## Background

Contractors who hang 100 A busbar trunking meet pillars, pipes and beams, and each detour needs elbows made to measure. They want a flexible busbar trunking length: an enclosed section with three phases, neutral and earth, which a fitter bends on site. One end brings the joint to the next length; the other is a plain trunking end.

## Goals

- Bend by hand, both ways in one plane, to a centre-line radius of 80 mm or less, over at least 650 mm.
- Carry 100 A a pole at 35 °C and up to 500 V; withstand 14 kA peak and a 6 kV impulse.
- Neutral and earth conductors each have at least a phase's section.
- One fitter closes the joint with an 8 mm spanner, with nothing loose to drop. A reversed length can't be closed.
- Held out straight by one end, it stays together. At full bend it stands 40 N on its end.
- Mass 2.5 kg at most.

## Constraints

- 1,000 mm nominal between joint planes when straight.
- The range's joint is fixed: section 92 x 27.5 mm; four flat contacts 2.5 mm thick and 12.5 mm wide, on edge at 15 mm pitch, tips 31.5 mm from the joint plane; four M5 screws driven from the front, 79 mm either side of that plane and 69 mm apart; 3 mm pole-order keys 43.5 and 21.5 mm from it, on opposite edges.
- Joint no larger than 230 x 115 x 50 mm.
- Live contacts protected to IP55 once both ends are joined; IEC 61439-6; plastics halogen-free and proof against a 960 °C glow wire.
- 5,000 a year, at a works cost of 90 euros or less.
- The maker builds low-voltage distribution gear. Assembly is by hand at benches, and costly tools must earn their keep on repeated pieces.

**Design reasoning**

## What one metre of run has to bear

Three loads shape the design.

- **Fault.** At 14 kA peak and 15 mm pitch, two poles push each other with 2 x 10⁻⁷ x 14,000² / 0.015 = 2.6 kN a metre.
- **Levering.** The joint's far end lies 227 mm from the first bending point, and the bend adds up to 69 - 7.5 = 61 mm to that lever, so 40 N there gives 11.5 N m at full bend.
- **Holding out.** With the joint at the free end, the length puts about 13 N m on its last bending point.

## A casing that bends but keeps the poles apart

| Choice | Options | Verdict |
|---|---|---|
| Casing | Round corrugated hose | Six cores lie against each other. At 8.9 mm centres the fault force rises to 4.4 kN a metre, borne by the insulation |
| | Chain of flat links | Chosen: a wall stands between live cores in every link |
| Conductor | Laminated copper strip | Bends well, but must be built up and insulated; costs more than cable |
| | Fine-stranded cable | Chosen, to meet the cost aim |
| Contact | Bolted joint plates | A 5.5 mm hole leaves 17.5 mm² of a 12.5 x 2.5 blade, or 5.7 A/mm², and adds eight bolts between live poles |
| | Sprung plates that slide on | Chosen: the four casing screws do all the work |

## Fifty links at 12.5 degrees

Rigid ends of 125 mm leave 750 mm for bending: 50 links at 15 mm, with 51 hinges. At 12.5 degrees each way the radius is 7.5 / sin 6.25° = 69 mm. A link is 92 x 20 mm. Its round nose turns in the neighbour's socket and closes the groove between them.

Two hidden hooks hold each hinge, with 1.1 mm of bite. Separate pins would add 51 pieces or more to thread by hand. Held out on edge, the top hook carries about 13 N m / 86 mm = 150 N. I estimate that it lets go near 260 N.

The bend stop must not work against those hooks. If the links' outer faces met, 10 mm from the hinge axis, the hooks would resist from 4.4 mm beyond it at most: 11.5 N m / 14.4 mm = 800 N, or 400 N a hook. Instead, three tails and three horns cross each hinge and bear on the neighbour's walls as a couple, about 16 mm apart. Each carries 11.5 / (3 x 0.016) = 240 N across the chain.

One middle link has two noses, so both rigid ends can carry the same socket and share nearly all their pieces.

## Cores that slide

A live core of 25 mm² carries 4 A/mm². The next size, 35 mm², would add 0.33 kg of copper; 16 mm² would run at 6.3 A/mm². The insulation is silicone, as I expect the core to reach 75 to 80 °C. Neutral matches the phases, and earth has two cores of 16 mm², 32 mm² together.

The live cores are 8.9 mm across and slide in lanes at least 9.4 mm wide. Live cores are 5.5 mm longer than their way and earth cores 9.5 mm. As drawn, a pull therefore takes up the chain's play of 5.1 mm and meets the hooks first, and the earth cores last. The live cores have only 0.4 mm in hand, which the tolerance on their cut length can use up, so their slack is to be reworked before release.

## Rigid ends that clamp and seal

Each end is a channel of 0.8 mm steel. A tray and a comb hold the blades and squeeze each live core by 0.3 mm all round, which is meant to keep its pull off the weld; a pull test on aged silicone must show it. A rubber block fills the channel behind them; its 8.1 mm bores grip the live cores.

The 230 mm limit gives the joint 115 mm each side of its plane, and the screws stand at 79. Straps, seal and end trim share what remains: the gasket's end bar lies from 92.3 to 95.3 mm, and the trim ends at 102.

## Four screws close four poles

Each pole is bridged by two copper plates, 30 mm² together, so 3.3 A/mm². They float in a cell of an insulating carrier, and springs press them on the blades with about 30 N a jaw. Springs of neighbouring poles stand about 7 mm apart as drawn, with a wall between.

The screws reach their nuts 6.8 mm before the cover is home, while the jaws grip over roughly the last 5 mm. The fitter thus never pushes the contacts on by hand. The keys hold a reversed length 9.1 mm off, out of the screws' reach. Rings keep the screws in the cover.

At 2.5 N m a screw pulls about 2.5 / (0.2 x 0.005) = 2,500 N. Steel spacers carry this from strap to strap, past the plastics, and complete the earth path.

## What each piece is made of

| Pieces | Material | Process |
|---|---|---|
| 49 links, middle link, 2 end links, 2 contact trays | PA6 V0 | Injection moulding |
| 2 combs, 4 earth grips, bridge carrier, lid | PA6-GF30 V0 | Injection moulding |
| Bridge housing, 4 trims | PC-ABS V0 | Injection moulding |
| 2 channels, cover, back plate | Galvanised steel DX51D, 0.8 and 0.9 mm | Progressive die, paint; earth faces bare |
| Straps, anchor bars | Galvanised steel DX51D, 1.5 and 2 mm | Stamping |
| 8 blades | Copper ETP | Sawn from drawn strip, plated |
| 8 bridge plates | Copper ETP | Stamping, silvered |
| 4 earth terminals | Copper ETP | Heading, milling, tapping, tinned |
| 8 jaw springs | Stainless 301 | Stamping and forming |
| 4 spacers, 4 weld nuts | Steel C10C | Cold heading |
| 4 joint screws | Steel 23MnB4 | Cold heading, rolled thread |
| 2 seal blocks, 2 gaskets | EPDM | Rubber moulding |

One link mould makes 245,000 links a year, which repays a good tool. Mould cores enter a link from both ends and meet inside its lanes, so the lanes have 0.6 degrees of draft. Bent sheet suits the casings, which need earth continuity.

Bought parts are the cable, sleeves, washers, retaining rings, standoffs, clinched keys and their nuts, and the small screws.

## From loose chain to closed joint

1. Snap the links together, draw the live cores through, and add the end links.
2. Thread the earth cores, crimping and sleeving each second terminal in place.
3. Slip on the seal blocks and weld the eight blades while the cores stand free.
4. Bring earth grips, tray and channel on from behind; fix hood and earth screws.
5. Add spacers, comb and front strap, and tighten the strap screws.
6. Load the bridges in the carrier, weld its lid on, and build up the cover.
7. Bolt the back plate to the left channel and close the cover.

## Check against the brief

| Target | Verdict |
|---|---|
| Radius 80 mm, both ways | Met: 69 mm |
| Bends over 650 mm | Met: 750 mm |
| Bent by hand | To be tested |
| 100 A at 35 °C; 500 V; 14 kA; 6 kV | To be tested; each link's webs see 39 N a pole at 14 kA |
| Neutral and earth section | Met in the conductors: 25 and 32 mm². The steel earth path in the joint is to be tested |
| 8 mm spanner, nothing loose | Met for small parts: the four screws are captive. Missed for the cover itself, which comes off in one piece and can fall: a tether must tie it to the back plate, clear of contacts and gaskets. Its two fixings, and room for its slack when the cover is shut, are to be worked out |
| Reversed length can't close | Met for a length laid square: held 9.1 mm off, reach 6.8 mm. One tilted over the keys is to be tested |
| Held out by one end | Missed if the free end is let go suddenly: 300 N or more on hooks that hold about 260 N. At rest, with about 150 N, to be tested |
| 40 N at full bend | To be tested |
| 2.5 kg | Missed: about 2.9 kg, of which the cores are 1.2 kg |
| 1,000 mm | Met as nominal; hinge play adds up to about 5 mm |
| Range's joint sizes | Met as drawn: section 92 x 27.5 mm; blades 2.5 x 12.5 mm at 15 mm pitch, tips at 31.5 mm; M5 screws at 79 mm, 69 mm apart; 3 mm keys at 43.5 and 21.5 mm, on opposite edges |
| Joint 230 x 115 x 50 mm | Met: 204 x 103 x 41 mm |
| IP55 at live contacts; IEC 61439-6; glow wire | To be tested |
| Halogen-free plastics | To be met by choosing halogen-free grades |
| 5,000 a year, bench assembly | Not shown: the tools and the order above are chosen for it, but bench time and tool cost per length are to be worked out |
| 90 euros | Not costed, which must be done before release; served by cable, sawn blades, one repeated link and shared end pieces |

These weak spots remain:

- The excess mass buys cooler cores and a full earth. Live cores of 16 mm² would save 0.3 kg, and the single earth core that the brief then asks for 0.1 kg more. That makes about 2.5 kg, with no reserve and at 6.3 A/mm², so I ask the buyer: is 2.9 kg acceptable?
- The chain is not sealed, so water can reach the insulated cores. How their insulation and the earth sleeves bear it is to be tested.
- No hinge locks; the bend stays only because the run holds both ends.
- Either end is live to touch until it is joined, so the run must stay dead until then. The last end of a run needs an insulating end cap, as on any trunking; that the range's own fits, at blades or jaws, is to be checked.
- The hooks have limited reserve, so the fitter should support the free end. Let go suddenly, that end falls through the hinges' play and at least doubles their load, to 300 N or more, past the 260 N: they need a stronger hold, to be worked out and tested. A deeper bite alone could crack the links' tops, which must bow by as much to snap on, and would narrow the earth cores' lanes.

I have yet to put the tether, the stronger hooks and the live cores' reworked slack into the model that follows, and I won't release it without all three, nor before it is costed and an end cap is known to fit. The mass waits for the buyer's answer.

design.py (build123d, millimetres) builds the pieces and their assembly, and ends with product, the parts list, where each made piece names the folder of its shop programs. Part 1 of 3:

FILE: design.py
"""Flexible busbar trunking length, 1 m, 100 A, three phases + N + PE, with its jointing unit.

In each piece x runs along the trunking, y from the front to the back and z across the poles from the centre line.
Pieces of the ends and of the jointing unit count x from the joint plane, links from their hinge. A pair is (from, to).
"""
import math
from collections import namedtuple
from itertools import cycle

from build123d import *


# ---- The length as a whole
LENGTH, RIGID = 1000, 125               # between joint planes; from a joint plane to the first hinge
HEIGHT, THICK, DEPTH = 92, 20, 27.5     # the links are 92 x 20, the mating section is 92 x 27.5
TOP, FRONT = HEIGHT / 2, -THICK / 2
POLE_PITCH = 15
POLES = [k * POLE_PITCH for k in (1.5, 0.5, -0.5, -1.5)]    # N, L1, L2, L3
BETWEEN = [-POLE_PITCH, 0, POLE_PITCH]
BARRIER_Z = 29                          # wall between the outer poles and earth
BARRIERS = [-BARRIER_Z, *BETWEEN, BARRIER_Z]
SIDES = (1, -1)
DRAFT, GAP = 0.6, 0.2                   # on moulded walls; play between mouldings
SLOPE = math.tan(math.radians(DRAFT))
SHUT_OFF = 3.5                          # degrees, where the halves of a mould slide shut on each other
ROOT_R = 0.4                            # in the inside corners of mouldings

# ---- Links: each has a round nose that turns in the socket of its neighbour
PITCH = 15
LINKS = (LENGTH - 2 * RIGID) // PITCH
MIDDLE = LINKS // 2 + 1                 # this link has two noses; all ears point toward it
SWING = 12.5                            # each way, for a bend radius of 69
# Angle of each hinge, to pass a pillar
BOW = [0] * 8 + [-6] + [-11] * 7 + [-2.5, 5, 9.5] + [11.5] * 4 + [9.5] * 10 + [9, 1.5, -7] + [-10.5] * 5 + [-8.5, -6.5, -3, -3] + [0] * 6
DOG_LEG = [4] * 8 + [0] * 35 + [-4] * 8                     # the same, to reach a parallel run
LINK_WALL, LINK_EDGE_R = 1.2, 1
WEB = 1                                 # between two cores; bears 39 N a link at 14 kA
MOUTH, SHOULDER, SEAT = 2, 5.2, 7.6     # from the hinge: end of the socket, start of the next face, start of the next top
EAR_T, EAR_TIP, EAR_CORNER, EAR_R = 2.4, 7, 5, 2            # tip and corners from the hinge
SOCKET_Y, SOCKET_Z = THICK / 2 - LINK_WALL, TOP - EAR_T
NOSE_R, NOSE_Z = SOCKET_Y - GAP, SOCKET_Z - GAP
NOSE_TIP, NECK_Y, SOCKET_FLOOR = 2.2, 8, 5.2
# The links are snapped together conditioned, not dry: the socket's whole top bows between its side walls to lift each hook
CATCH_L, CATCH_H, CATCH_LEAD = 2.9, 1.3, 0.8                # lug in a trough of the nose, which snaps into a notch of the ear's keel
KEEL_W, KEEL_LEAD, TROUGH_W = 10, (1, 0.7), 13.5            # the keel ends in a hook, whose ramp rides over the lug
CATCH_SLOT, CATCH_Z = (MOUTH, MOUTH + CATCH_L + GAP), NOSE_Z - CATCH_H
KEEL_Z = CATCH_Z + GAP / 2              # the keels centre the nose, so that both hooks keep their bite
LANE_Y, LANE_Z, LANE_R = 7.1, CATCH_Z - LINK_WALL, 0.6      # six lanes for the cores
OVERRUN = 5                             # degrees that the stop may give before anything else meets
# The bend stop: beside each of the three middle webs a tail reaches into the link behind, and a horn into the link ahead.
# At full swing both lie on that link's wall and take the moment as a couple across the chain, which does not prise the hooks apart
STOPS = list(zip(BETWEEN, (1, -1, 1)))  # each web, and the side of its tail; its horn is on the other
STOP_WEB, LEAF_T, LEAF_PLAY = 1.4, 1.8, 0.25
LEAF_Z = (STOP_WEB / 2 + LEAF_PLAY, STOP_WEB / 2 + LEAF_PLAY + LEAF_T)  # from the middle of the web
TAIL_REACH, TAIL_FLANK, TAIL_ROOT = 13.8, 9.2, (-NOSE_TIP, 0.5)         # reaches count from the hinge that the leaf crosses
HORN_REACH, HORN_ROOT, HORN_Y = 7, (8.5, 10.2), 6.65
HORN_LEAD = (1.6, 0.45)                 # the nose's mouth flares where a horn or a live core enters: deep, wide
STOP_Y = LANE_Y - SLOPE * (NOSE_TIP + SHOULDER + LINK_WALL)             # the wall where they bear
# No leaf bridges the gaps between the outer webs and walls of two links. A rounded skid on each carries the sliding core over their square ends
SKID_X, SKID_W, SKID_H, SKID_R = (7.2, PITCH - SOCKET_FLOOR), 10, 0.7, 1.5      # the height is before rounding
SKID_Z = [side * z for z in (BARRIER_Z, LANE_Z + WEB / 2) for side in SIDES]

# ---- Steel channel and straps of each end
CHANNEL_T, CHANNEL_X = 0.8, (2.5, 118.5)
STEP_Y, TROUGH_Z = 3.2, 39 - CHANNEL_T
FLANGE_LEAD = (1, 2.5)                  # long and deep: the corner of each flange's tip is cut off, to lead the gasket's stopper in
STRAP_X, STRAP_Z, STRAP_T, STRAP_R = (73.5, 91.5), 41, 2, 1
BACK_STRAP_Z, BACK_STRAP_T = 40, 1.5
BACK_Y = FRONT + DEPTH - BACK_STRAP_T   # outside of the trough
FLOOR_Y = BACK_Y - CHANNEL_T
STRAP_Y, BACK_STRAP_Y = (STEP_Y - STRAP_T, STEP_Y), (BACK_Y, BACK_Y + BACK_STRAP_T)
SWALLOW_X, SWALLOW_Z, SWALLOW_R = 23, (22, 35.5), 4         # cut-out in the back: its depth, and half its width at the root and the tips
KEYS = [(43.5, 1), (21.5, -1)]          # x and side of the keys that set the pole order
KEY_WINDOW, WINDOW_Z, WINDOW_Y = 9, 31.5, 13                # windows run through the trough's bend
BOLT_X, BOLT_Z, BOLT_CLEAR = 79, 34.5, 5.8                  # the joint screws, holes to ISO 273 coarse
SPACER_D, SPACER_Y, SPACER_LEAD = 7.2, (STEP_Y, BACK_Y), 0.2    # sleeve round each of them, from strap to strap
SPACER_CLEAR, SPACER_MOUTH = SPACER_D + GAP, 6              # its seat, and the mouth of that in the tray
STRAP_SCREW = (86.5, 31.5)              # draws the earth strap onto the spacer and the channel's step, at 0.3 N m
M3, M3_CLEAR, M3_HEAD, M3_RIM, M3_LENGTH = 3, 3.4, 5.5, 0.4, 12
M3_SINK, SINK_HOLE = 6.7, 3.8
M3_RECESS = (2.7, 1)                    # across, deep
STANDOFF_D, STANDOFF_H, STANDOFF_CLEAR = 4.2, 8, 4.7        # in the back strap: they take the strap screws and locate the tray
EARTH_SCREW, M4, M4_CLEAR = (100, 33.5), 4, 4.5
M4_LENGTH, M4_TIP, M4_HEAD, M4_HEAD_H, M4_RIM, M4_DOME_R = 8, 3.1, 7.6, 2.2, 0.3, 4.5
M4_SOCKET = (2.5, 1.4)                  # across the flats, deep
M4_WASHER = (9, 4.3, 1)                 # DIN 6796: outside, bore, thickness
HOOD_SCREW = (111, 42.4)                # draws the end link onto the channel's step
ANCHOR_X, ANCHOR_Y, ANCHOR_Z = (109, 117), (FLOOR_Y - BACK_STRAP_T, FLOOR_Y), 19     # bar on the floor, which keeps the end link from twisting at the bend stop
ST, ST_CLEAR, ST_PILOT, ST_LENGTH = 2.9, 3.2, 2.3, 9.5      # tapping screw ST2.9
ST_HEAD, ST_HEAD_H, ST_HEAD_R, ST_POINT = 5.5, 2.4, 1, (0.6, 2.3)       # the point: across, long

# ---- Contacts and cores. Live strands are welded to their blades, earth strands are crimped in their terminals
BLADE_X, BLADE_W, BLADE_T, BLADE_R = (31.5, 59.5), 12.5, 2.5, 1         # strip with round edges, 30 mm2
BED_Y = 13.2                            # face of the tray, on which the blades lie
AMPS = 100
CORE_MM2, EARTH_MM2 = 25, 16            # bare copper, IEC 60228 class 5
CORE_D, STRANDS_D = 8.9, 6.4            # live core, over and under its silicone insulation
CORE_Y = 9.55                           # its axis in the trough, just clear of the comb
WELD_X, WELD_W, WELD_T, WELD_R = (44.5, BLADE_X[1]), 8, 3.1, 0.5        # its strands, compacted on the blade's side
WELD_Z = -(BLADE_T + WELD_T) / 2        # from the pole's centre
STRIP_X = 67                            # the insulation begins here, 25 inside the seal
RISE_X = (100, 134)                     # each core passes from the seal block to the chain's middle plane, at R33
EARTH_D, EARTH_STRANDS_D = 6.8, 5.5     # earth core, and the bore of a lug for its size
EARTH_AT, EARTH_RISE = (103, 11.3), 25  # x and y on the terminal's axis, which slants toward the chain's middle plane
TERMINAL_W, FOOT_S = 7.6, (-8, 0.8)     # its square foot: across, and along that axis
BARREL_D, BARREL_S = 7.5, (FOOT_S[1], 11.5)                 # its round barrel, 20 mm2
CRIMP_S, BARREL_LEAD = (1.5, BARREL_S[1]), 0.3              # the barrel's bore is blind, so that no water gets at the strands
SLEEVE_S, SLEEVE_T = (4, 17.5), 0.6     # adhesive-lined sleeve, shrunk over barrel and insulation
FORK_X, FORK_W, FORK_BITE = (114.6, 118.1), 9.2, 0.5        # the earth grip squeezes sleeve and insulation, and passes their pull to the end link
FORK_ROOT, FORK_LEAD = 11.5, (5, 0.4)   # y at which its legs begin; long and wide: their tips' lead-in
# A live core is 5.5 longer than its way and an earth core 9.5, so a pull takes up the chain's play of 5.1 and then meets the hooks.
# This slack lies in a wave where the chain is straight, and along the outside of each bend
CORE_FREE, EARTH_FREE = 836, 785        # from grip to grip, and from barrel to barrel; with their stripped ends they are cut 920 and 805
CORE_WAVE, WAVE_LINKS = 2.4, 3          # y of a live core's crests; links from crest to crest
EARTH_WAVE, EARTH_LEVEL = [(2.7, 37.2), (-2.7, 33.2)], 136  # y and z of an earth core's crests; x at which it has come level

# ---- Insulation and seals of each end
LINER_Z = TROUGH_Z - 0.4
TRAY_X, TRAY_WALL = (24.5, 91.3), 1.4
LEDGE_X, LEDGE_Y = (26, 50), 9.2
LEDGE_POCKETS, LEDGE_WALL = [(27.5, 34), (35.5, 48)], 1.2
KEY_ROOM = 8                            # for a key and the driver of its nut
SCREEN_Z = (30.4, WINDOW_Z)             # wall between the outer weld and the earthed key beside it; it laps the carrier's wall
RECESS_X, RECESS_Z, RECESS_DEEP = (29, 44), (-5, -1), 1.2   # beside each blade
PIT_X, PIT_Z, PIT_D = 26.5, -2, 1.5
SADDLES, SADDLE_Y, SADDLE_T = (51, 58), 9.2, 1.2            # cross ribs that locate each blade
TIP_STOP_Y, TIP_STOP_W = 10.7, 1.5      # lug before each blade's tip; the comb stops its other end
GRIPS, GRIP_Y, GRIP_BITE = (86.5, 89.5), 6, 0.3             # cross ribs of tray and comb, which squeeze each core's insulation and take its pull
GRIP_D, GRIP_LEAD = CORE_D - 2 * GRIP_BITE, (1.2, 0.5)      # their round seat; deep and wide: the flare of its mouth
CRADLE_X, CRADLE_D = (STRIP_X - 2, TRAY_X[1]), CORE_D + GAP # groove in the tray's face for each core
BOSS_D = 7                              # round each strap screw
COMB_X, COMB_Y, COMB_T = (49.5, TRAY_X[1]), -2, 1.8
COMB_END, FINGER_W, OUTER_FINGER_END, WING_Z = 69.5, 6.3, 61.5, 32
COMB_POCKETS, FINGER_STEP, FINGER_RAMP = [(48, 55.5), (57.5, 67.5)], 0.8, 2.5
COMB_NECK, COMB_R, POCKET_RIB = (71, 36), 0.5, 1           # from this x on, the comb is only so high
FINGER_CORE = (61.3, 67.7)
SHIELD_X, SHIELD_Z, SHIELD_Y = (50.5, 85), (4.5, 5.5), 9    # ribs on each side of a pole stiffen the comb and lap the tray's walls
HOOD_X, HOOD_WALL, HOOD_R = 107.5, 1.5, 1.5
SEAL_X, TONGUE_Z = (91.9, 103), 32
SQUEEZE, WALL_SQUEEZE = 0.4, 0.6        # rubber is drawn free: at cores and terminals, and at the channel
SEAL_FLARE = (1.2, 0.7)                 # deep and wide: fills the bend of the channel's step
SEAL_FLARE_X = (SEAL_X[0], 96)
SILL_Y, SILL_R = (STEP_Y, 4.2), 2       # the end link covers the cores as far as the seal block; they bend over its round edge
PORT_LEAD = (1.1, 0.8)                  # long and deep: the edge of a live core's port is bevelled to its slope
THROAT_W = 7                            # over this width, each edge that a live core bends round is taken off
TONGUE_X, TONGUE_Y = (101.5, HOOD_X + GAP), (2.2, STEP_Y + GAP)         # a lip of the seal block, which presses on that sill and on the hood
COLLAR_WALL, COLLAR_END = 2, SLEEVE_S[0] - GAP              # of the seal block round each earth terminal's barrel
HOOD_ROOM = (HOOD_X + HOOD_WALL, CHANNEL_X[1] - GAP)
HOOD_LANE_Z, HOOD_CORING_X = 39.2, (114, HOOD_ROOM[1])
HOOD_BARRIER_Z = 28                     # wall between the outer poles and the earth grips

# ---- Jointing unit: two steel halves, each a floor between two beads
Half = namedtuple("Half", "floor bead crest radius apron step out")     # out: the way along y that it faces
COVER_T, PLATE_T, BEND_R, UNIT_X = 0.8, 0.9, 1, 95.5
COVER_Y = (STEP_Y - STRAP_T - COVER_T, STEP_Y - STRAP_T)    # its floor bears on the earth strap
PLATE_Y = (FRONT + DEPTH + PLATE_T, FRONT + DEPTH)          # the back plate bears on the back strap
COVER_BEAD, COVER_CREST, COVER_R = (41.5, 50), -14.5, 3.5
PLATE_BEAD, PLATE_CREST, PLATE_R = (40.5, 47.3), 23, 2.5
COVER_APRON, COVER_STEP = (-3, 9), 1    # between the trims each skirt steps out into an apron, and the cover's laps over the plate's
PLATE_APRON, PLATE_STEP = (16, 6), 2.2
APRON_RELIEF, APRON_ANGLE = 1, 25
COVER = Half(COVER_Y, COVER_BEAD, COVER_CREST, COVER_R, COVER_APRON, COVER_STEP, out=-1)
PLATE = Half(PLATE_Y, PLATE_BEAD, PLATE_CREST, PLATE_R, PLATE_APRON, PLATE_STEP, out=1)
OPENING = (70.5, 34, 27)                # in the cover: half length, half height, half height at the ends
NOTCH_W, NOTCH_Z, PUNCH_R = 8, 35.5, 0.5                    # two notches in its edge locate the carrier
KEY_TOP, KEY_H, KEY_Z = (6, 5), BACK_STRAP_T, 34.2          # each key stands on an emboss that reaches the channel's back
KEY_LENGTH, KEY_HEAD = 10, (4.5, 0.6)   # it holds a reversed length 9 off, where the joint screws reach 6.8
KEY_CLINCH = 3.1                        # over the ribs that bite into the sheet
KEY_CLEAR = 3.8                         # two keys are studs through the left channel: their nuts keep the back plate on it
M3_PITCH, M3_NUT_AF, M3_NUT_H, M3_LOCK = 0.5, 5.5, 2.4, (5.2, 4)        # the locking ring: across, height over all
M5, M5_PITCH, M5_CLEAR = 5, 0.8, 5.3
NUT_D, NUT_H = 7.5, 5                   # weld nuts for the back plate's collars, as its sheet draws too few threads
SCREW_LENGTH, SCREW_THREAD, SCREW_SHANK = 26, 10, 4.48      # bites before the jaws meet the blades, and draws the cover home; 2.5 N m
HEAD_AF, HEAD_H, HEAD_SLOT = 8, 4, (1.4, 2)
RING_BORE, RING_CORD, RING_AT = 3.8, 1, 10                  # keeps the screw in the cover
RING_GROOVE = 1.3
WASHER_D, WASHER_T = 11, 1.2
UNSCREW, LIFT, NUT_LIFT = 9 * 360, 45, 30

# ---- Jointing unit: mouldings
TRIM_X, TRIM_WALL, TRIM_FIT = (87, 97), 1.4, 0.1
TRIM_END, TRIM_R = 102, 1
APRON_X = TRIM_X[0] - GAP
CAP_CLEAR = TRIM_FIT + SLOPE * (UNIT_X + TRIM_FIT - TRIM_X[0])          # round a bead, at the open end of a cap
NOSE_CAP_STEP, FLANGE_SLOT = 2, 2
SLOT_MOUTH, SLOT_LEAD = 4.2, 3.5        # the slot flares, to find the flange
LIP_END, LIP_T, FENCE_Y = 101.5, 1.1, -9
LIP_Y = BACK_Y + M4_WASHER[2] + M4_HEAD_H + GAP             # the back trim's lip passes over the earth screws
HEAD_ROOM_X = TRIM_X[1] - TRIM_R        # under that lip, a pocket clears each of their heads
TAB_END, TAB_Z, TAB_Y, TAB_R, TAB_EDGE_R = 94, 6, -10, 2, 0.5
LIP_NOTCHES = [(18, 25.5), (-6, 1)]
PEG_X, PEG_Z, PEG_D = 90.5, 20, 3       # two pegs locate a trim
BARB_H, BARB_W, BARB_LAND, BARB_LEAD = 0.5, 4, 0.5, 2       # two barbs hold it behind the skirts
WALL = 1.8
PANEL_Y, PANEL_FOOT, PANEL_TOP = -11.5, (73, 38, 29.5), (71, 35, 28)
PANEL_CORNER, PANEL_R, PANEL_EDGE_R = 27, 3, 2
RIB_X, RIB_Z, RIB_T = 40, 40.8, 1.4
STUD_X, STUD_Z, STUD_D = 52, 25, 3.5
STUD_HEAD_D, STUD_HEAD_H, STUD_HEAD_R = 6, 1.2, 1
GASKET_X, GASKET_SQUEEZE = (92.3, 95.3), 0.5                # 30 Shore A, so that the sheet doesn't bow, with a film of silicone grease
EDGE_SQUEEZE = 0.7                      # where the cover gasket is thicker, at the flanges
BACK_LIP_ROOT, BACK_LIP_TIP = (42.4, 45.4), (41.9, 42.9)
BACK_RAIL_Z, BACK_RAIL_Y = (BACK_STRAP_Z + GAP, 44.6), 5.5  # the short lip stands on a rail that is too thick to buckle
LIP_SQUEEZE = 1.5
POST_SQUEEZE, POST_ROOT_R, POST_TIP_R = 0.9, 2, 0.9         # the back gasket's post on each wall of the trough, and its radii at the two bends
BACKING_X = (TRIM_X[0] + BARB_W + 2 * GAP, UNIT_X)          # a finger of the back plate's skirt stands behind each post
STOPPER_X = CHANNEL_X[0] + EDGE_SQUEEZE # half the width of the stoppers between the channels' tips
STOPPER_END, STOPPER_NOSE = ((4.3, 5.4), 4), ((6, 10), 3)   # y over which a stopper tapers, and to what width: at the steps, and at the flanges
STOPPER_BASE = (20, 44.6)               # length and top of the foot by which it is glued to the bead's wall
DIP_W, DIP_DEEP = (5.4, 3.2), 0.6       # dip in the back gasket's lip for the stopper's end

# ---- Jointing unit: bridges and their carrier
CEILING_Y = PANEL_Y + WALL
LID_Y = (CEILING_Y, CEILING_Y + 1)      # the lid is welded on all walls of the carrier, and shuts each pole in a cell of its own
THRUST_RIBS, THRUST_T = range(-24, 25, 12), 1               # in each cell: they push the bridge onto the blades, 60 N a pole
FLOOR_RIBS, FLOOR_RIB_T = range(-20, 21, 10), 1.3           # behind the carrier's floor: they lead that push to the wings, and so to the steel cover
CARRIER_FLOOR = (28.5, 36.5)            # half length, half height over its wings
CARRIER_X, CARRIER_WALL, CARRIER_EAR, CARRIER_LEAN = 42.5, 1.5, 56, 0.6
BRIDGE_T, BRIDGE_X, BRIDGE_Y = 1.5, 42, (-5, 5)             # the middle reaches past the springs' line, so that empty jaws lie flat on the spreader
SLOT_Y = (BRIDGE_Y[0], BRIDGE_Y[1] + 2 * GAP)               # from the thrust ribs to the carrier's floor
JAW_X, JAW_Y, JAW_R, JAW_FLARE = 29.5, (-6.8, 6), 0.6, (4, 20)    # the flare's length and angle
JAW_FLOAT, GUIDE_PLAY = 0.3, 0.4        # each way across the poles, so that both plates find the blade
GUIDE_X, SPREADER_X, GUIDE_Y = (27, CARRIER_FLOOR[0]), 27.5, -2
SPRING_T, SPRING_W, SPRING_R = 0.5, 13.5, 2.4
SPRING_BACK, SPRING_BOW, SPRING_TOUCH, SPRING_LIP, SPRING_BITE = -8.4, 3.9, 3.5, (2, 0.9), 0.2
SPRING_FREE = 5                         # degrees that each leg is bent further than it sits, for 30 N on the jaw

AXIS_Z = COVER_BEAD[1] + TRIM_FIT + TRIM_WALL               # centre line above the floor
EARTH_AXIS = Pos(*EARTH_AT) * Rot(0, 0, -EARTH_RISE)
FAR = 200                               # for cuts that go right through
UP, DOWN = (Align.CENTER, Align.CENTER, Align.MIN), (Align.CENTER, Align.CENTER, Align.MAX)


def mid(span):
    return (span[0] + span[1]) / 2


def size(span):
    return abs(span[1] - span[0])


def about(centre, width):
    return centre - width / 2, centre + width / 2


def signed(side, span):
    return side * span[0], side * span[1]


def facing(y):
    """The plane at depth y as seen from the front: x to the right, z up."""
    return Plane.XZ.offset(-y)


def drafted(plane, wide, high, deep, mode, radius=0):
    with BuildSketch() as foot:
        Rectangle(wide, high)
        if radius:
            fillet(foot.vertices(), radius)
    block = plane * extrude(foot.sketch, amount=deep, taper=DRAFT, mode=Mode.PRIVATE)
    add(block, mode=mode)


def pad(x, y, z, mode=Mode.ADD, radius=0):
    """A moulded block or pocket that stands on y[0] and narrows by its draft toward y[1]."""
    drafted(Plane((mid(x), y[0], mid(z)), (1, 0, 0), (0, y[1] - y[0], 0)), size(x), size(z), size(y), mode, radius)


def posts(places, d, y, mode=Mode.ADD):
    """Moulded bosses or their holes at the places (x, z), which stand on y[0] and narrow by their draft toward y[1]."""
    with Locations(*[Plane((x, y[0], z), (1, 0, 0), (0, y[1] - y[0], 0)) for x, z in places]):
        Cone(d / 2, d / 2 - SLOPE * size(y), size(y), align=UP, mode=mode)


def core(x, y, z, mode=Mode.SUBTRACT, radius=0):
    """A cored passage that opens at x[0] and narrows by its draft toward x[1]."""
    drafted(Plane((x[0], mid(y), mid(z)), (0, 1, 0), (x[1] - x[0], 0, 0)), size(y), size(z), size(x), mode, radius)


def roots(part, y):
    """The inside corners where walls stand on the floor at depth y."""
    return [edge for edge in part.edges().filter_by_position(Axis.Y, y - 0.01, y + 0.01) if edge.bounding_box().size.Y < 0.01 and edge.is_interior]


def rib(x, y, z):
    """A pad that is blended into the floor at y[0]."""
    with BuildPart() as wall:
        pad(x, y, z)
        block(about(mid(x), size(x) + 4 * ROOT_R), (y[0], y[0] + math.copysign(GAP, y[0] - y[1])), about(mid(z), size(z) + 4 * ROOT_R))
        fillet(roots(wall, y[0]), ROOT_R)
    add(wall.part)


def block(x, y, z, mode=Mode.ADD):
    with Locations((mid(x), mid(y), mid(z))):
        Box(size(x), size(y), size(z), mode=mode)


def rounds(places, d, y=(-FAR, FAR), mode=Mode.SUBTRACT):
    """Holes or pins along y at the places (x, z)."""
    with Locations(*[(x, mid(y), z) for x, z in places]):
        Cylinder(d / 2, size(y), rotation=(90, 0, 0), mode=mode)


def pair(x, z):
    return [(x, side * z) for side in SIDES]


def four(x, z):
    return pair(x, z) + pair(-x, z)


def earth_places():
    return [Pos(0, 0, side * EARTH_SCREW[1]) * EARTH_AXIS for side in SIDES]


def on_earth_axis(along, across=0):
    """The x and y of a point that is given along an earth terminal's axis and across it."""
    return tuple((EARTH_AXIS * Pos(along, across)).position)[:2]


def outline(*half):
    """A polygon that is symmetric about its first axis, from the corners of its upper half, right to left."""
    with BuildSketch() as shape:
        Polygon(*half, *[(u, -v) for u, v in reversed(half) if v], align=None)
    return shape.sketch


def strip(path, thick, radii):
    """The section of a bent strip, from the corners of its middle line and the inner radius of each bend."""
    points = [Vector(p) for p in path]
    ways = [(b - a).normalized() for a, b in zip(points, points[1:])]
    left, right, corners = [], [], []
    for point, before, after, radius in zip(points, [ways[0], *ways], [*ways, ways[-1]], [0, *radii, 0]):
        mitre = Vector(0, 0, 1).cross(before + after) * (thick / 2 / (1 + before.dot(after)))
        left.append(point + mitre)
        right.append(point - mitre)
        if radius:
            inward = mitre if before.cross(after).Z > 0 else -mitre
            corners += [(point + inward, radius), (point - inward, radius + thick)]
    with BuildSketch() as section:
        Polygon(*right, *reversed(left), align=None)
        for corner, radius in corners:
            fillet(section.vertices().sort_by_distance(corner)[0], radius)
    return section.sketch


def both_halves(path, thick, radii):
    """A strip that is symmetric about its first axis, from the path of the upper half, from the middle outward."""
    return strip([(u, -v) for u, v in reversed(path)] + path, thick, radii[::-1] + radii)


# ---------------------------------------------------------------- the chain

def sleeve_section(top):
    """Across a link: parted at y = 0, with draft to both faces."""
    edge = top - SLOPE * THICK / 2
    with BuildSketch() as section:
        add(outline((-FRONT, edge), (0, top), (FRONT, edge)))
        fillet(section.vertices().filter_by(lambda v: abs(v.X) > 1), LINK_EDGE_R)
    return section.sketch


def lanes(top=LANE_Z, barrier=BARRIER_Z, web=WEB, stop_web=STOP_WEB):
    edges = [-top, *about(-barrier, web), *[edge for z in BETWEEN for edge in about(z, stop_web)], *about(barrier, web), top]
    return list(zip(edges[::2], edges[1::2]))


def beside_webs(way, span=LEAF_Z):
    """Where the tails (way -1) or the horns (way 1) lie across the poles."""
    return [sorted(z - way * side * edge for edge in span) for z, side in STOPS]


def narrowed(lane, way):
    """What the roots of the tails or of the horns leave of a lane."""
    low, high = lane
    for leaf in beside_webs(way):
        if lane[0] < mid(leaf) < lane[1]:
            low, high = (leaf[1], high) if mid(leaf) < mid(lane) else (low, leaf[0])
    return low, high


def flank(reach):
    """Half the width of a tail or horn so far from the hinge, at which it lies flat on the next link's wall at full swing."""
    return STOP_Y / math.cos(math.radians(SWING)) - reach * math.tan(math.radians(SWING))


def stop_leaves(way, root, tip, plan):
    with BuildPart() as leaves:
        for z in beside_webs(way):
            core((root, tip), about(0, THICK), z, Mode.ADD)
        extrude(outline(*plan), amount=HEIGHT, both=True, mode=Mode.INTERSECT)
        fillet(leaves.edges().filter_by(Axis.Z).group_by(Axis.X)[-1 if way > 0 else 0], ROOT_R)
    return leaves.part


def horns(hinge):
    """Each on a root that stands on the socket's floor, and ties it to its web and to both walls."""
    floor, tip = hinge - SOCKET_FLOOR, hinge + HORN_REACH
    knee = hinge + (flank(0) - HORN_Y) / math.tan(math.radians(SWING))
    with BuildPart() as stops:
        for z in beside_webs(1, (-STOP_WEB / 2, LEAF_Z[1])):
            core((floor, hinge - PITCH + HORN_ROOT[1]), about(0, 2 * (SOCKET_Y + GAP)), z, Mode.ADD)
        add(stop_leaves(1, floor, tip, [(tip, flank(HORN_REACH)), (knee, HORN_Y), (floor, HORN_Y + SLOPE * (knee - floor))]))
    return stops.part


def tails():
    return stop_leaves(-1, -NOSE_TIP, -TAIL_REACH, [(-NOSE_TIP, NECK_Y), (-TAIL_FLANK, flank(TAIL_FLANK)), (-TAIL_REACH, flank(TAIL_REACH))])


def mouth_leads():
    (deep, wide), mouth = HORN_LEAD, -NOSE_TIP
    with BuildPart() as leads:
        for low, high in beside_webs(1, (STOP_WEB / 2 + GAP / 2, LEAF_Z[1] + ROOT_R)) + [about(z, THROAT_W) for z in POLES]:
            extrude(Plane.XY.offset(low) * outline((mouth + 2 * deep, LANE_Y - wide), (mouth, LANE_Y + wide)), amount=high - low, dir=(0, 0, 1))
    return leads.part


def socket_room(hinge, reach=EAR_TIP):
    """The room for a nose, from the socket's floor to reach beyond the hinge. It leaves a keel under each ear."""
    floor, mouth = hinge - SOCKET_FLOOR, hinge + reach
    with BuildPart() as room:
        core((mouth, floor), about(0, 2 * (SOCKET_Y + SLOPE * reach)), about(0, 2 * (SOCKET_Z + SLOPE * reach)), Mode.ADD, ROOT_R)
        for side in SIDES:
            core((floor, mouth), about(0, KEEL_W), signed(side, (KEEL_Z, TOP)), radius=ROOT_R)
    return room.part


def ear_rooms(hinge):
    """What is open between the ears, from both faces: the notch in each keel, and the room beside its hook."""
    mouth, hook = hinge + CATCH_SLOT[0] + SLOPE * FRONT, hinge + CATCH_SLOT[1] - SLOPE * FRONT
    between = about(0, 2 * (SOCKET_Z + GAP))
    return [room for side in SIDES for room in (((mouth, hook), (side * FRONT, 0), between),
                                                ((mouth, hinge + SEAT), (side * FRONT, -side * (KEEL_W / 2 - ROOT_R - GAP)), between))]


def socket(start, hinge):
    """A sleeve from start to its mouth beyond the hinge, with a hooked ear at the top and the bottom."""
    tip, corner, half = hinge + EAR_TIP, hinge + EAR_CORNER, THICK / 2
    with BuildPart() as sleeve:
        extrude(Plane.YZ.offset(start) * sleeve_section(TOP), amount=hinge + SEAT - start)
        with BuildSketch() as plan:
            with BuildLine():
                Polyline((start, 0), (start + SLOPE * half, half), (corner, half))
                mirror(about=Plane.XZ)
                ThreePointArc((corner, half), (tip, 0), (corner, -half))
            make_face()
            fillet(plan.vertices().group_by(Axis.X)[-1], EAR_R)
        extrude(amount=HEIGHT, both=True, mode=Mode.INTERSECT)
        add(socket_room(hinge), mode=Mode.SUBTRACT)
        for room in ear_rooms(hinge):
            pad(*room, Mode.SUBTRACT)
        extrude(Plane.XZ * outline((tip, KEEL_Z + KEEL_LEAD[1]), (tip - KEEL_LEAD[0], KEEL_Z)), amount=KEEL_W, both=True, mode=Mode.SUBTRACT)
    return sleeve.part


def catch_lugs():
    """Each is round about the hinge toward the hook, with two flanks that lie flat on it at full swing, and is swept back toward the keel."""
    near, far = about(mid(CATCH_SLOT), CATCH_L)
    swing = math.radians(SWING)
    tangent, wide = (far * math.cos(swing), far * math.sin(swing)), KEEL_W / 2 - ROOT_R - GAP
    sweep_back, relief = wide * math.tan(swing), wide * math.tan(math.radians(SWING + OVERRUN))
    with BuildPart() as lugs:
        with BuildSketch():
            with BuildLine():
                Polyline((near, 0), (near + relief, wide), (far / math.cos(swing) - sweep_back, wide), tangent)
                mirror(about=Plane.XZ)
                ThreePointArc(tangent, (far, 0), (tangent[0], -tangent[1]))
            make_face()
        extrude(amount=NOSE_Z, both=True)
        ramps = outline((PITCH, NOSE_Z), (mid(CATCH_SLOT), NOSE_Z), (near - GAP, NOSE_Z - CATCH_LEAD))
        extrude(Plane.XZ * ramps, amount=KEEL_W, both=True, mode=Mode.INTERSECT)
    return lugs.part


def nose(end):
    """The round nose about x = 0 with a lug in each trough, and the face behind it as far as end."""
    with BuildPart() as plug:
        extrude(Plane.YZ.offset(-NOSE_TIP) * sleeve_section(NOSE_Z), amount=NOSE_TIP + end)
        with BuildSketch():
            Circle(NOSE_R)
            add(outline((PITCH, THICK), (SHOULDER, -FRONT), (SHOULDER - GAP / 2, SOCKET_Y), (SHOULDER - ROOT_R, NECK_Y), (0, NECK_Y)))
        extrude(amount=HEIGHT, both=True, mode=Mode.INTERSECT)
        with BuildSketch(Plane.YZ), Locations(*pair(0, mid((CATCH_Z, TOP)))):
            RectangleRounded(TROUGH_W, TOP - CATCH_Z, ROOT_R)
        extrude(amount=PITCH, both=True, mode=Mode.SUBTRACT)
        add(catch_lugs())
        add(mouth_leads(), mode=Mode.SUBTRACT)
    return plug.part


def skids():
    with BuildSketch() as section:
        add(outline((SKID_X[1], WEB / 2), (mid(SKID_X), WEB / 2 + SKID_H), (SKID_X[0], WEB / 2)))
        fillet(section.vertices().group_by(Axis.X)[1], SKID_R)
    with BuildPart() as ridges:
        for z in SKID_Z:
            extrude(Pos(0, 0, z) * (Plane.XZ * section.sketch), amount=SKID_W / 2, both=True)
    return ridges.part


def make_link():
    floor, across = PITCH - SOCKET_FLOOR, about(0, 2 * LANE_Y)
    with BuildPart() as link:
        add(socket(SEAT, PITCH))
        add(nose(floor - GAP))
        for lane in lanes():
            if narrowed(lane, -1) == lane:
                core((-NOSE_TIP, HORN_ROOT[0]), across, lane, radius=LANE_R if narrowed(lane, 1) == lane else LEAF_PLAY)
            else:                                           # beyond the tails' roots the lane opens toward the socket
                core(TAIL_ROOT, across, narrowed(lane, -1), radius=LANE_R)
                core((floor, TAIL_ROOT[1]), across, lane, radius=LEAF_PLAY)
            core((floor, SHOULDER + LINK_WALL), about(0, 2 * NOSE_R), narrowed(lane, 1), radius=ROOT_R)
        add([tails(), horns(PITCH), skids()])
    return link.part


def middle_lanes():
    """The cores of the middle link's first nose, as (x, z); those of the second are the same, turned over."""
    def end(lane):
        return TAIL_ROOT[1] if narrowed(lane, -1) != lane else PITCH - TAIL_ROOT[1] if narrowed(lane, 1) != lane else PITCH / 2
    return [((-NOSE_TIP, end(lane)), narrowed(lane, -1)) for lane in lanes()]


def make_middle_link():
    with BuildPart() as link:
        with Locations(Pos(), Pos(PITCH, 0, 0) * Rot(0, 180, 0)):
            add([nose(PITCH / 2), tails()])
        for x, z in middle_lanes():
            core(x, about(0, 2 * LANE_Y), z, radius=LEAF_PLAY)
            core((PITCH - x[0], PITCH - x[1]), about(0, 2 * LANE_Y), signed(-1, z), radius=LEAF_PLAY)
    return link.part


def core_ports():
    """A port through the first socket's floor for each core; an earth terminal passes its port with its sleeve on."""
    wall = HOOD_WALL + 2 * ROOT_R
    return [((RIGID - SOCKET_FLOOR, HOOD_ROOM[1] - GAP), (-LANE_Y, NOSE_R), narrowed(lane, 1)) for lane in lanes(HOOD_LANE_Z - ROOT_R, HOOD_BARRIER_Z, wall, wall)]


def core_throats():
    """Takes off the two edges between which each live core rises: the sill's is rounded, the port's bevelled."""
    sill, lip = (HOOD_ROOM[0] - (1 - SLOPE) * SILL_R, SILL_Y[1] - SILL_R), CHANNEL_X[1] + PORT_LEAD[0]
    with BuildPart() as edges:
        with BuildSketch(*[Plane.XY.offset(z) for z in POLES]):
            with Locations(sill):
                Rectangle(2 * SILL_R, 2 * SILL_R, align=Align.MIN)
                Circle(SILL_R, mode=Mode.SUBTRACT)
            Polygon((CHANNEL_X[1], LANE_Y), (lip, LANE_Y), (lip, NOSE_R), (CHANNEL_X[1], NOSE_R + PORT_LEAD[1]), align=None)
        extrude(amount=THROAT_W / 2, both=True)
    return edges.part


def tail_ribs():
    """A rib beside each middle web of the hood, in which a slot takes the first link's tail."""
    with BuildPart() as ribs:
        for z in beside_webs(-1, (0, LEAF_Z[1] + GAP)):
            pad((HOOD_ROOM[0] - ROOT_R, CHANNEL_X[1] + 1), (FRONT + HOOD_WALL, FLOOR_Y), z)
    return ribs.part


def hood_corings():
    """Take the hood's top and bottom down to its wall, beside the bosses of its screws."""
    z = (HOOD_LANE_Z - LINK_WALL, SOCKET_Z - ROOT_R - GAP)
    return [(HOOD_CORING_X, (STEP_Y, FRONT + HOOD_WALL), signed(side, z)) for side in SIDES]


def make_end_link():
    """The first socket, and a hood in which the cores rise from the trough. Two screws draw it onto the channel's steps and over the anchor bar."""
    hood, hood_z, floor = (HOOD_X, CHANNEL_X[1] + 1), TOP - CHANNEL_T - GAP / 2, RIGID - SOCKET_FLOOR
    with BuildPart() as link:
        pad(hood, (STEP_Y, FRONT), about(0, 2 * hood_z))
        fillet(link.edges().filter_by(Axis.Z).group_by(Axis.Y)[0].sort_by(Axis.X)[0], HOOD_R)
        chamfer(link.edges().filter_by(Axis.X).group_by(Axis.Y)[-1], CHANNEL_T)
        block((SEAL_X[1], hood[1]), SILL_Y, about(0, 2 * LINER_Z))
        add(socket(CHANNEL_X[1], RIGID))
        for lane in lanes(HOOD_LANE_Z, HOOD_BARRIER_Z, HOOD_WALL, HOOD_WALL):
            pad(HOOD_ROOM, (SILL_Y[1], FRONT + HOOD_WALL), lane, Mode.SUBTRACT, ROOT_R)
        with Locations(*earth_places()):                    # clears each earth sleeve
            Cylinder(BARREL_D / 2 + SLEEVE_T + GAP, 2 * BARREL_S[1], rotation=(0, 90, 0), mode=Mode.SUBTRACT)
        for room in hood_corings():
            pad(*room, Mode.SUBTRACT, LANE_R)
        for z in beside_webs(-1, (-HOOD_WALL / 2, LEAF_Z[1])):              # webs stand on the channel's floor, part the cores and back the seal block
            pad((SEAL_X[1], hood[1]), (SILL_Y[1], FLOOR_Y), z)
        for side in SIDES:                                  # these back the inner leg of each earth grip
            pad((HOOD_ROOM[0] + ROOT_R, hood[1]), (SILL_Y[1], FLOOR_Y), about(side * HOOD_BARRIER_Z, HOOD_WALL))
        add(tail_ribs())
        pad(about(mid(ANCHOR_X), size(ANCHOR_X) + GAP), (FLOOR_Y, ANCHOR_Y[0] - GAP / 2), about(0, 2 * ANCHOR_Z), Mode.SUBTRACT)
        pad((CHANNEL_X[1] + GAP, floor + GAP), (-FRONT, FLOOR_Y), about(0, 2 * LINER_Z))        # closes the trough
        for port in core_ports():
            core(*port, radius=LANE_R)
        add(core_throats(), mode=Mode.SUBTRACT)
        for z in beside_webs(-1, (STOP_WEB / 2, LEAF_Z[1] + ROOT_R)):
            core((floor, RIGID - PITCH + TAIL_ROOT[1]), about(0, 2 * LANE_Y), z)
            core((floor, RIGID - PITCH + SHOULDER + LINK_WALL), about(0, 2 * NECK_Y), z)
        add(horns(RIGID))
        posts(pair(*HOOD_SCREW), ST_PILOT, (STEP_Y, FRONT + HOOD_WALL), Mode.SUBTRACT)
    return link.part


# ---------------------------------------------------------------- the rigid ends

def channel_section():
    """Middle line of the upper half, thickness and bend radii: trough, step and flange."""
    half = CHANNEL_T / 2
    path = [(FLOOR_Y + half, TROUGH_Z + half), (STEP_Y + half, TROUGH_Z + half), (STEP_Y + half, TOP - half), (FRONT, TOP - half)]
    return path, CHANNEL_T, [CHANNEL_T] * 3


def spacer_seats(mouth, y=(-FAR, FAR)):
    """A hole for each bolt spacer, which opens outward in a slot as wide as mouth."""
    rounds(pair(BOLT_X, BOLT_Z), SPACER_CLEAR, y)
    for side in SIDES:
        block(about(BOLT_X, mouth), y, signed(side, (BOLT_Z, TOP)), Mode.SUBTRACT)


def channel():
    """Mates with the range's jointing unit (IEC 61439-6): 92 x 27.5 over the back strap."""
    with BuildPart() as steel:
        extrude(Plane.YZ.offset(CHANNEL_X[0]) * both_halves(*channel_section()), amount=size(CHANNEL_X))
        with BuildSketch(facing(BACK_Y)) as swallowtail:
            add(outline((SWALLOW_X, SWALLOW_Z[0]), (CHANNEL_X[0], SWALLOW_Z[1])))
            fillet(swallowtail.vertices().group_by(Axis.X)[-1], SWALLOW_R)
        extrude(amount=CHANNEL_T, mode=Mode.SUBTRACT)
        with BuildSketch(), Locations((CHANNEL_X[0], FRONT)):
            Polygon((0, 0), (FLANGE_LEAD[0], 0), (0, FLANGE_LEAD[1]), align=None)
        extrude(amount=HEIGHT, both=True, mode=Mode.SUBTRACT)
        spacer_seats(SPACER_CLEAR, (WINDOW_Y, FAR))
        rounds(pair(*STRAP_SCREW), STANDOFF_CLEAR)
        rounds(pair(*EARTH_SCREW), M4_CLEAR)
        rounds(pair(*HOOD_SCREW), ST_CLEAR)
    return steel.part


def key_places(end=1):
    return [(end * x, side * KEY_Z) for x, side in KEYS]


def make_left_channel():
    """It carries the jointing unit, whose back plate is bolted to it by two keys."""
    with BuildPart() as steel:
        add(channel())
        rounds(key_places(), KEY_CLEAR)
    return steel.part


def make_right_channel():
    """Its windows take the keys of the neighbour's jointing unit. It is fitted upside down."""
    with BuildPart() as steel:
        add(channel())
        for x, side in KEYS:
            block(about(x, KEY_WINDOW), (WINDOW_Y, FAR), signed(-side, (WINDOW_Z, TOP)), Mode.SUBTRACT)
    return steel.part


def strap(half_height, y, screw_hole):
    with BuildPart() as plate:
        with BuildSketch(facing(y[1])), Locations((mid(STRAP_X), 0)):
            RectangleRounded(size(STRAP_X), 2 * half_height, STRAP_R)
        extrude(amount=size(y))
        rounds(pair(BOLT_X, BOLT_Z), BOLT_CLEAR)
        rounds(pair(*STRAP_SCREW), screw_hole)
    return plate.part


def make_earth_strap():
    with BuildPart() as plate:
        add(strap(STRAP_Z, STRAP_Y, SINK_HOLE))
        with Locations(facing(STRAP_Y[0])), Locations(*pair(*STRAP_SCREW)):
            CounterSinkHole(SINK_HOLE / 2, M3_SINK / 2, counter_sink_angle=90)
    return plate.part


def make_back_strap():
    return strap(BACK_STRAP_Z, BACK_STRAP_Y, STANDOFF_D)


def make_anchor_bar():
    with BuildPart() as bar:
        with BuildSketch(facing(ANCHOR_Y[1])), Locations((mid(ANCHOR_X), 0)):
            RectangleRounded(size(ANCHOR_X), 2 * ANCHOR_Z, STRAP_R)
        extrude(amount=size(ANCHOR_Y))
    return bar.part

def make_bolt_spacer():
    """Takes a joint screw's load and the earth current from strap to strap, past the mouldings."""
    with BuildPart() as spacer:
        Cylinder(SPACER_D / 2, size(SPACER_Y), align=UP)
        Hole(BOLT_CLEAR / 2)
        chamfer(spacer.edges().filter_by(GeomType.CIRCLE).group_by(SortBy.RADIUS)[0], SPACER_LEAD)
    return spacer.part


def saddles(places, top, slot):
    """Cross ribs on the tray's face, with a slot at each pole."""
    edges = sorted([-BARRIER_Z, BARRIER_Z, *[z + edge for z in POLES for edge in slot]])
    for x in places:
        for between in zip(edges[::2], edges[1::2]):
            pad(about(x, SADDLE_T), (BED_Y, top), between, radius=ROOT_R)


def core_grips():
    """Cross ribs with a round seat for each live core, whose mouth flares so that it doesn't shave the insulation."""
    (deep, wide), jaw = GRIP_LEAD, GRIP_D / 2
    with BuildPart() as ribs:
        for x in GRIPS:
            pad(about(x, SADDLE_T), (FLOOR_Y, GRIP_Y), about(0, 2 * BARRIER_Z))
        slot = outline((CORE_Y, jaw), (GRIP_Y + deep, jaw), (GRIP_Y, jaw + wide))
        with BuildSketch(Plane.YZ.offset(CRADLE_X[0])), Locations(*[(0, z) for z in POLES]):
            add(slot)
            with Locations((CORE_Y, 0)):
                Circle(jaw)
        extrude(amount=size(CRADLE_X), mode=Mode.SUBTRACT)
    return ribs.part


def make_contact_tray():
    """Lines the trough as far as the seal block, with a walled lane for each pole."""
    face, comb, ledge_z = BED_Y, STEP_Y + COMB_T, BARRIER_Z + LEDGE_WALL
    with BuildPart() as tray:
        block(TRAY_X, (face, FLOOR_Y), about(0, 2 * LINER_Z))
        chamfer(tray.edges().filter_by(Axis.X).group_by(Axis.Y)[-1], 0.5)
        for z in BARRIERS:
            rib((COMB_X[0], TRAY_X[1] - 2 * ROOT_R), (face, comb), about(z, TRAY_WALL))
        saddles(SADDLES, SADDLE_Y, (WELD_Z - (WELD_T + GAP) / 2, (BLADE_T + GAP) / 2))
        with BuildSketch(Plane.YZ.offset(CRADLE_X[0])), Locations(*[(CORE_Y, z) for z in POLES]):
            Circle(CRADLE_D / 2)
        extrude(amount=size(CRADLE_X), mode=Mode.SUBTRACT)
        add(core_grips())
        posts(pair(*STRAP_SCREW), BOSS_D, (face, comb))
        posts(pair(*STRAP_SCREW), STANDOFF_CLEAR, (FLOOR_Y, comb), Mode.SUBTRACT)
        for side in SIDES:
            pad(LEDGE_X, (face, LEDGE_Y), signed(side, (BARRIER_Z, LINER_Z)))
            for pocket in LEDGE_POCKETS:
                pad(pocket, (LEDGE_Y, face), signed(side, (ledge_z - GAP / 2, TOP)), Mode.SUBTRACT, ROOT_R)
            for x, _ in KEYS:
                block(about(x, KEY_ROOM), (face, FAR), signed(side, (ledge_z, TOP)), Mode.SUBTRACT)
        screen_x, screen_foot = about(KEYS[0][0], KEY_ROOM), signed(-1, (BARRIER_Z + GAP, SCREEN_Z[1]))
        block(screen_x, (face, FLOOR_Y), screen_foot)
        pad(screen_x, (face, LEDGE_Y), screen_foot)
        pad(screen_x, (face, comb), signed(-1, SCREEN_Z))
        for z in POLES:
            block(RECESS_X, (face, face + RECESS_DEEP), (z + RECESS_Z[0], z + RECESS_Z[1]), Mode.SUBTRACT)
            pad((RECESS_X[0], BLADE_X[0] - GAP), (face, TIP_STOP_Y), about(z, TIP_STOP_W))
        spacer_seats(SPACER_MOUTH)
        rounds([(PIT_X, z + PIT_Z) for z in POLES], PIT_D, (face, face + RECESS_DEEP))
    return tray.part


def finger_rooms():
    """The hollows that the comb's fingers have from behind; the first four take the blades."""
    back, slot = STEP_Y + COMB_T, BLADE_T + 2 * GAP
    return [*[((COMB_X[0] - 1, BLADE_X[1] + GAP), (back, COMB_Y + COMB_T), about(z, slot)) for z in POLES],
            *[(FINGER_CORE, (back, COMB_Y + FINGER_STEP + COMB_T), about(z, slot)) for z in POLES[1:3]]]


def make_comb():
    """Covers the welds and holds the cores in their grips; its four hollow fingers locate the blades."""
    back, proud = STEP_Y + COMB_T, (STEP_Y, COMB_Y)
    (start, end), (neck_x, neck_z), finger = COMB_X, COMB_NECK, about(POLES[0], FINGER_W)
    ramp_foot, frame_z = OUTER_FINGER_END + FINGER_RAMP, finger[0] + COMB_T
    with BuildPart() as comb:
        with BuildSketch(facing(STEP_Y)) as crown:          # frame, outer fingers and wings
            add(outline((COMB_END, frame_z), (ramp_foot, frame_z), (ramp_foot, finger[1]), (start + COMB_T, finger[1]), (start + COMB_T, WING_Z), (start, WING_Z)))
            fillet(crown.vertices(), COMB_R)
        extrude(amount=size(proud), taper=DRAFT)
        for side in SIDES:                                  # the outer fingers end in a ramp
            with BuildSketch(Plane.XY.offset(side * (frame_z + GAP))):
                Polygon((OUTER_FINGER_END, COMB_Y), (ramp_foot, COMB_Y), (ramp_foot, STEP_Y), align=None)
            extrude(amount=FINGER_W, dir=(0, 0, side), mode=Mode.SUBTRACT)
        for z in BETWEEN:
            for pocket in COMB_POCKETS:
                pad(pocket, proud[::-1], about(z, POLE_PITCH - FINGER_W), Mode.SUBTRACT, COMB_R)
            block(COMB_POCKETS[1], (STEP_Y, STEP_Y - POCKET_RIB), about(z, POCKET_RIB))
        for z in POLES[1:3]:                                # the inner fingers step down where the outer ones end
            block((OUTER_FINGER_END, COMB_POCKETS[1][1]), (COMB_Y, COMB_Y + FINGER_STEP), about(z, POLE_PITCH), Mode.SUBTRACT)
        with BuildSketch(facing(back)) as plate:
            add(outline((end, neck_z), (neck_x, neck_z), (neck_x, LINER_Z), (start, LINER_Z)))
            fillet(plate.vertices(), COMB_R)
        extrude(amount=COMB_T)
        spacer_seats(SPACER_CLEAR)
        for room in finger_rooms():
            pad(*room, Mode.SUBTRACT)
        for z in POLES:
            for side in SIDES:
                pad(SHIELD_X, (back, SHIELD_Y), about(z + side * mid(SHIELD_Z), size(SHIELD_Z)))
            for x in GRIPS:                                 # the strap's screws press these onto the core
                pad(about(x, SADDLE_T), (back, CORE_Y - GRIP_D / 2), about(z, GRIP_D))
        rounds(pair(*STRAP_SCREW), M3_CLEAR)
    return comb.part


def collar_face():
    """The front and the back corner of a collar's slanted face."""
    x, y = on_earth_axis(COLLAR_END)
    return [(x + (edge - y) * math.tan(math.radians(EARTH_RISE)), edge) for edge in (SILL_Y[1], FLOOR_Y)]


def terminal_pockets():
    """The seal block's pockets, open toward the channel's floor."""
    toe, shoulder, heel = [on_earth_axis(along, side * TERMINAL_W / 2) for along, side in ((FOOT_S[0], -1), (FOOT_S[1], -1), (FOOT_S[1], 1))]
    with BuildPart() as pockets:
        with BuildSketch(*[Plane.XY.offset(side * EARTH_SCREW[1]) for side in SIDES]):
            Polygon(toe, shoulder, heel, (heel[0], FLOOR_Y), (toe[0], FLOOR_Y), align=None)
        extrude(amount=TERMINAL_W / 2, both=True)
    return pockets.part


def make_seal_block():
    """Fills the trough and grips the insulation of the four live cores; the cover's gasket closes on its face.

    Each earth terminal's foot lies in a pocket that the channel's floor closes, and its barrel leaves through a tight collar.
    """
    wall, collar_z = TROUGH_Z + WALL_SQUEEZE, EARTH_SCREW[1] - TERMINAL_W / 2 - COLLAR_WALL
    with BuildPart() as seal:
        block(SEAL_X, (STEP_Y, FLOOR_Y), about(0, 2 * wall))
        for side in SIDES:
            with BuildSketch(Plane.XY.offset(side * collar_z)):
                Polygon((SEAL_X[1], SILL_Y[1]), *collar_face(), (SEAL_X[1], FLOOR_Y), align=None)
            extrude(amount=wall - collar_z, dir=(0, 0, side))
        fillet(seal.edges().filter_by(Axis.X).group_by(Axis.Y)[-1].filter_by(lambda e: abs(e.center().Z) > TROUGH_Z), CHANNEL_T)
        for side in SIDES:
            block((SEAL_X[1], FAR), (STEP_Y, FLOOR_Y), signed(side, (TROUGH_Z + GAP, TOP)), Mode.SUBTRACT)
        block(TONGUE_X, TONGUE_Y, about(0, 2 * TONGUE_Z))
        extrude(Plane.YZ.offset(SEAL_X[0]) * outline((STEP_Y + SEAL_FLARE[0], wall), (STEP_Y, wall + SEAL_FLARE[1])), amount=size(SEAL_FLARE_X))
        add(terminal_pockets(), mode=Mode.SUBTRACT)
        with BuildSketch(*[Plane(place * Plane.YZ.location) for place in earth_places()]):
            Circle(BARREL_D / 2 - SQUEEZE)
        extrude(amount=SLEEVE_S[0], mode=Mode.SUBTRACT)
        with Locations(Plane.YZ.offset(SEAL_X[1])), Locations(*[(CORE_Y, z) for z in POLES]):       # each bore has a lead-in for its core
            CounterSinkHole(CORE_D / 2 - SQUEEZE, CRADLE_D / 2, size(SEAL_X), 60)
    return seal.part


def make_blade():
    """Its round edge leads into the jaw."""
    with BuildPart() as blade:
        with BuildSketch(Plane.YZ):
            RectangleRounded(BLADE_W, BLADE_T, BLADE_R)
        extrude(amount=size(BLADE_X))
    return blade.part


def make_live_core_end():
    """The stripped end of a live core: the ultrasonic weld compacts its strands on the blade."""
    with BuildPart() as strands:
        with BuildSketch(Plane.YZ.offset(WELD_X[1])) as weld, Locations((BED_Y - WELD_W / 2, WELD_Z)):
            RectangleRounded(WELD_W, WELD_T, WELD_R)
        with BuildSketch(Plane.YZ.offset(STRIP_X)), Locations((CORE_Y, 0)):
            Circle(STRANDS_D / 2)
        loft()
        extrude(weld.sketch, amount=-size(WELD_X))
    return strands.part


def make_earth_core_end():
    """The stripped end of an earth core, which fills its terminal's barrel."""
    with BuildPart() as strands:
        with BuildSketch(Plane.YZ.offset(CRIMP_S[0])):
            Circle(EARTH_STRANDS_D / 2)
        extrude(amount=size(CRIMP_S))
    return strands.part


def make_earth_terminal():
    """A closed crimp barrel along x, slim enough to be drawn through the chain. Its foot is bevelled to lie on the channel's floor."""
    with BuildPart() as terminal:                           # without the marks of the crimping dies
        block(FOOT_S, about(0, TERMINAL_W), about(0, TERMINAL_W))
        with BuildSketch(Plane.YZ.offset(BARREL_S[0])):
            Circle(BARREL_D / 2)
        extrude(amount=size(BARREL_S))
        with Locations(Plane.YZ.offset(CRIMP_S[1])):
            CounterSinkHole(EARTH_STRANDS_D / 2, EARTH_STRANDS_D / 2 + BARREL_LEAD, size(CRIMP_S), 90)
        with Locations(EARTH_AXIS.inverse()):
            block((0, FAR), (FLOOR_Y, FAR), (-FAR, FAR), Mode.SUBTRACT)
            rounds([(EARTH_SCREW[0], 0)], M4)
    return terminal.part


def make_earth_sleeve():
    """As shrunk."""
    barrel, insulation, mouth = BARREL_D / 2, EARTH_D / 2, BARREL_S[1]
    with BuildPart() as sleeve:
        with BuildSketch():
            Polygon((SLEEVE_S[0], barrel), (mouth, barrel), (mouth, insulation), (SLEEVE_S[1], insulation), (SLEEVE_S[1], insulation + SLEEVE_T),
                    (mouth + 2 * SLEEVE_T, insulation + SLEEVE_T), (mouth, barrel + SLEEVE_T), (SLEEVE_S[0], barrel + SLEEVE_T), align=None)
        revolve(axis=Axis.X)
    return sleeve.part
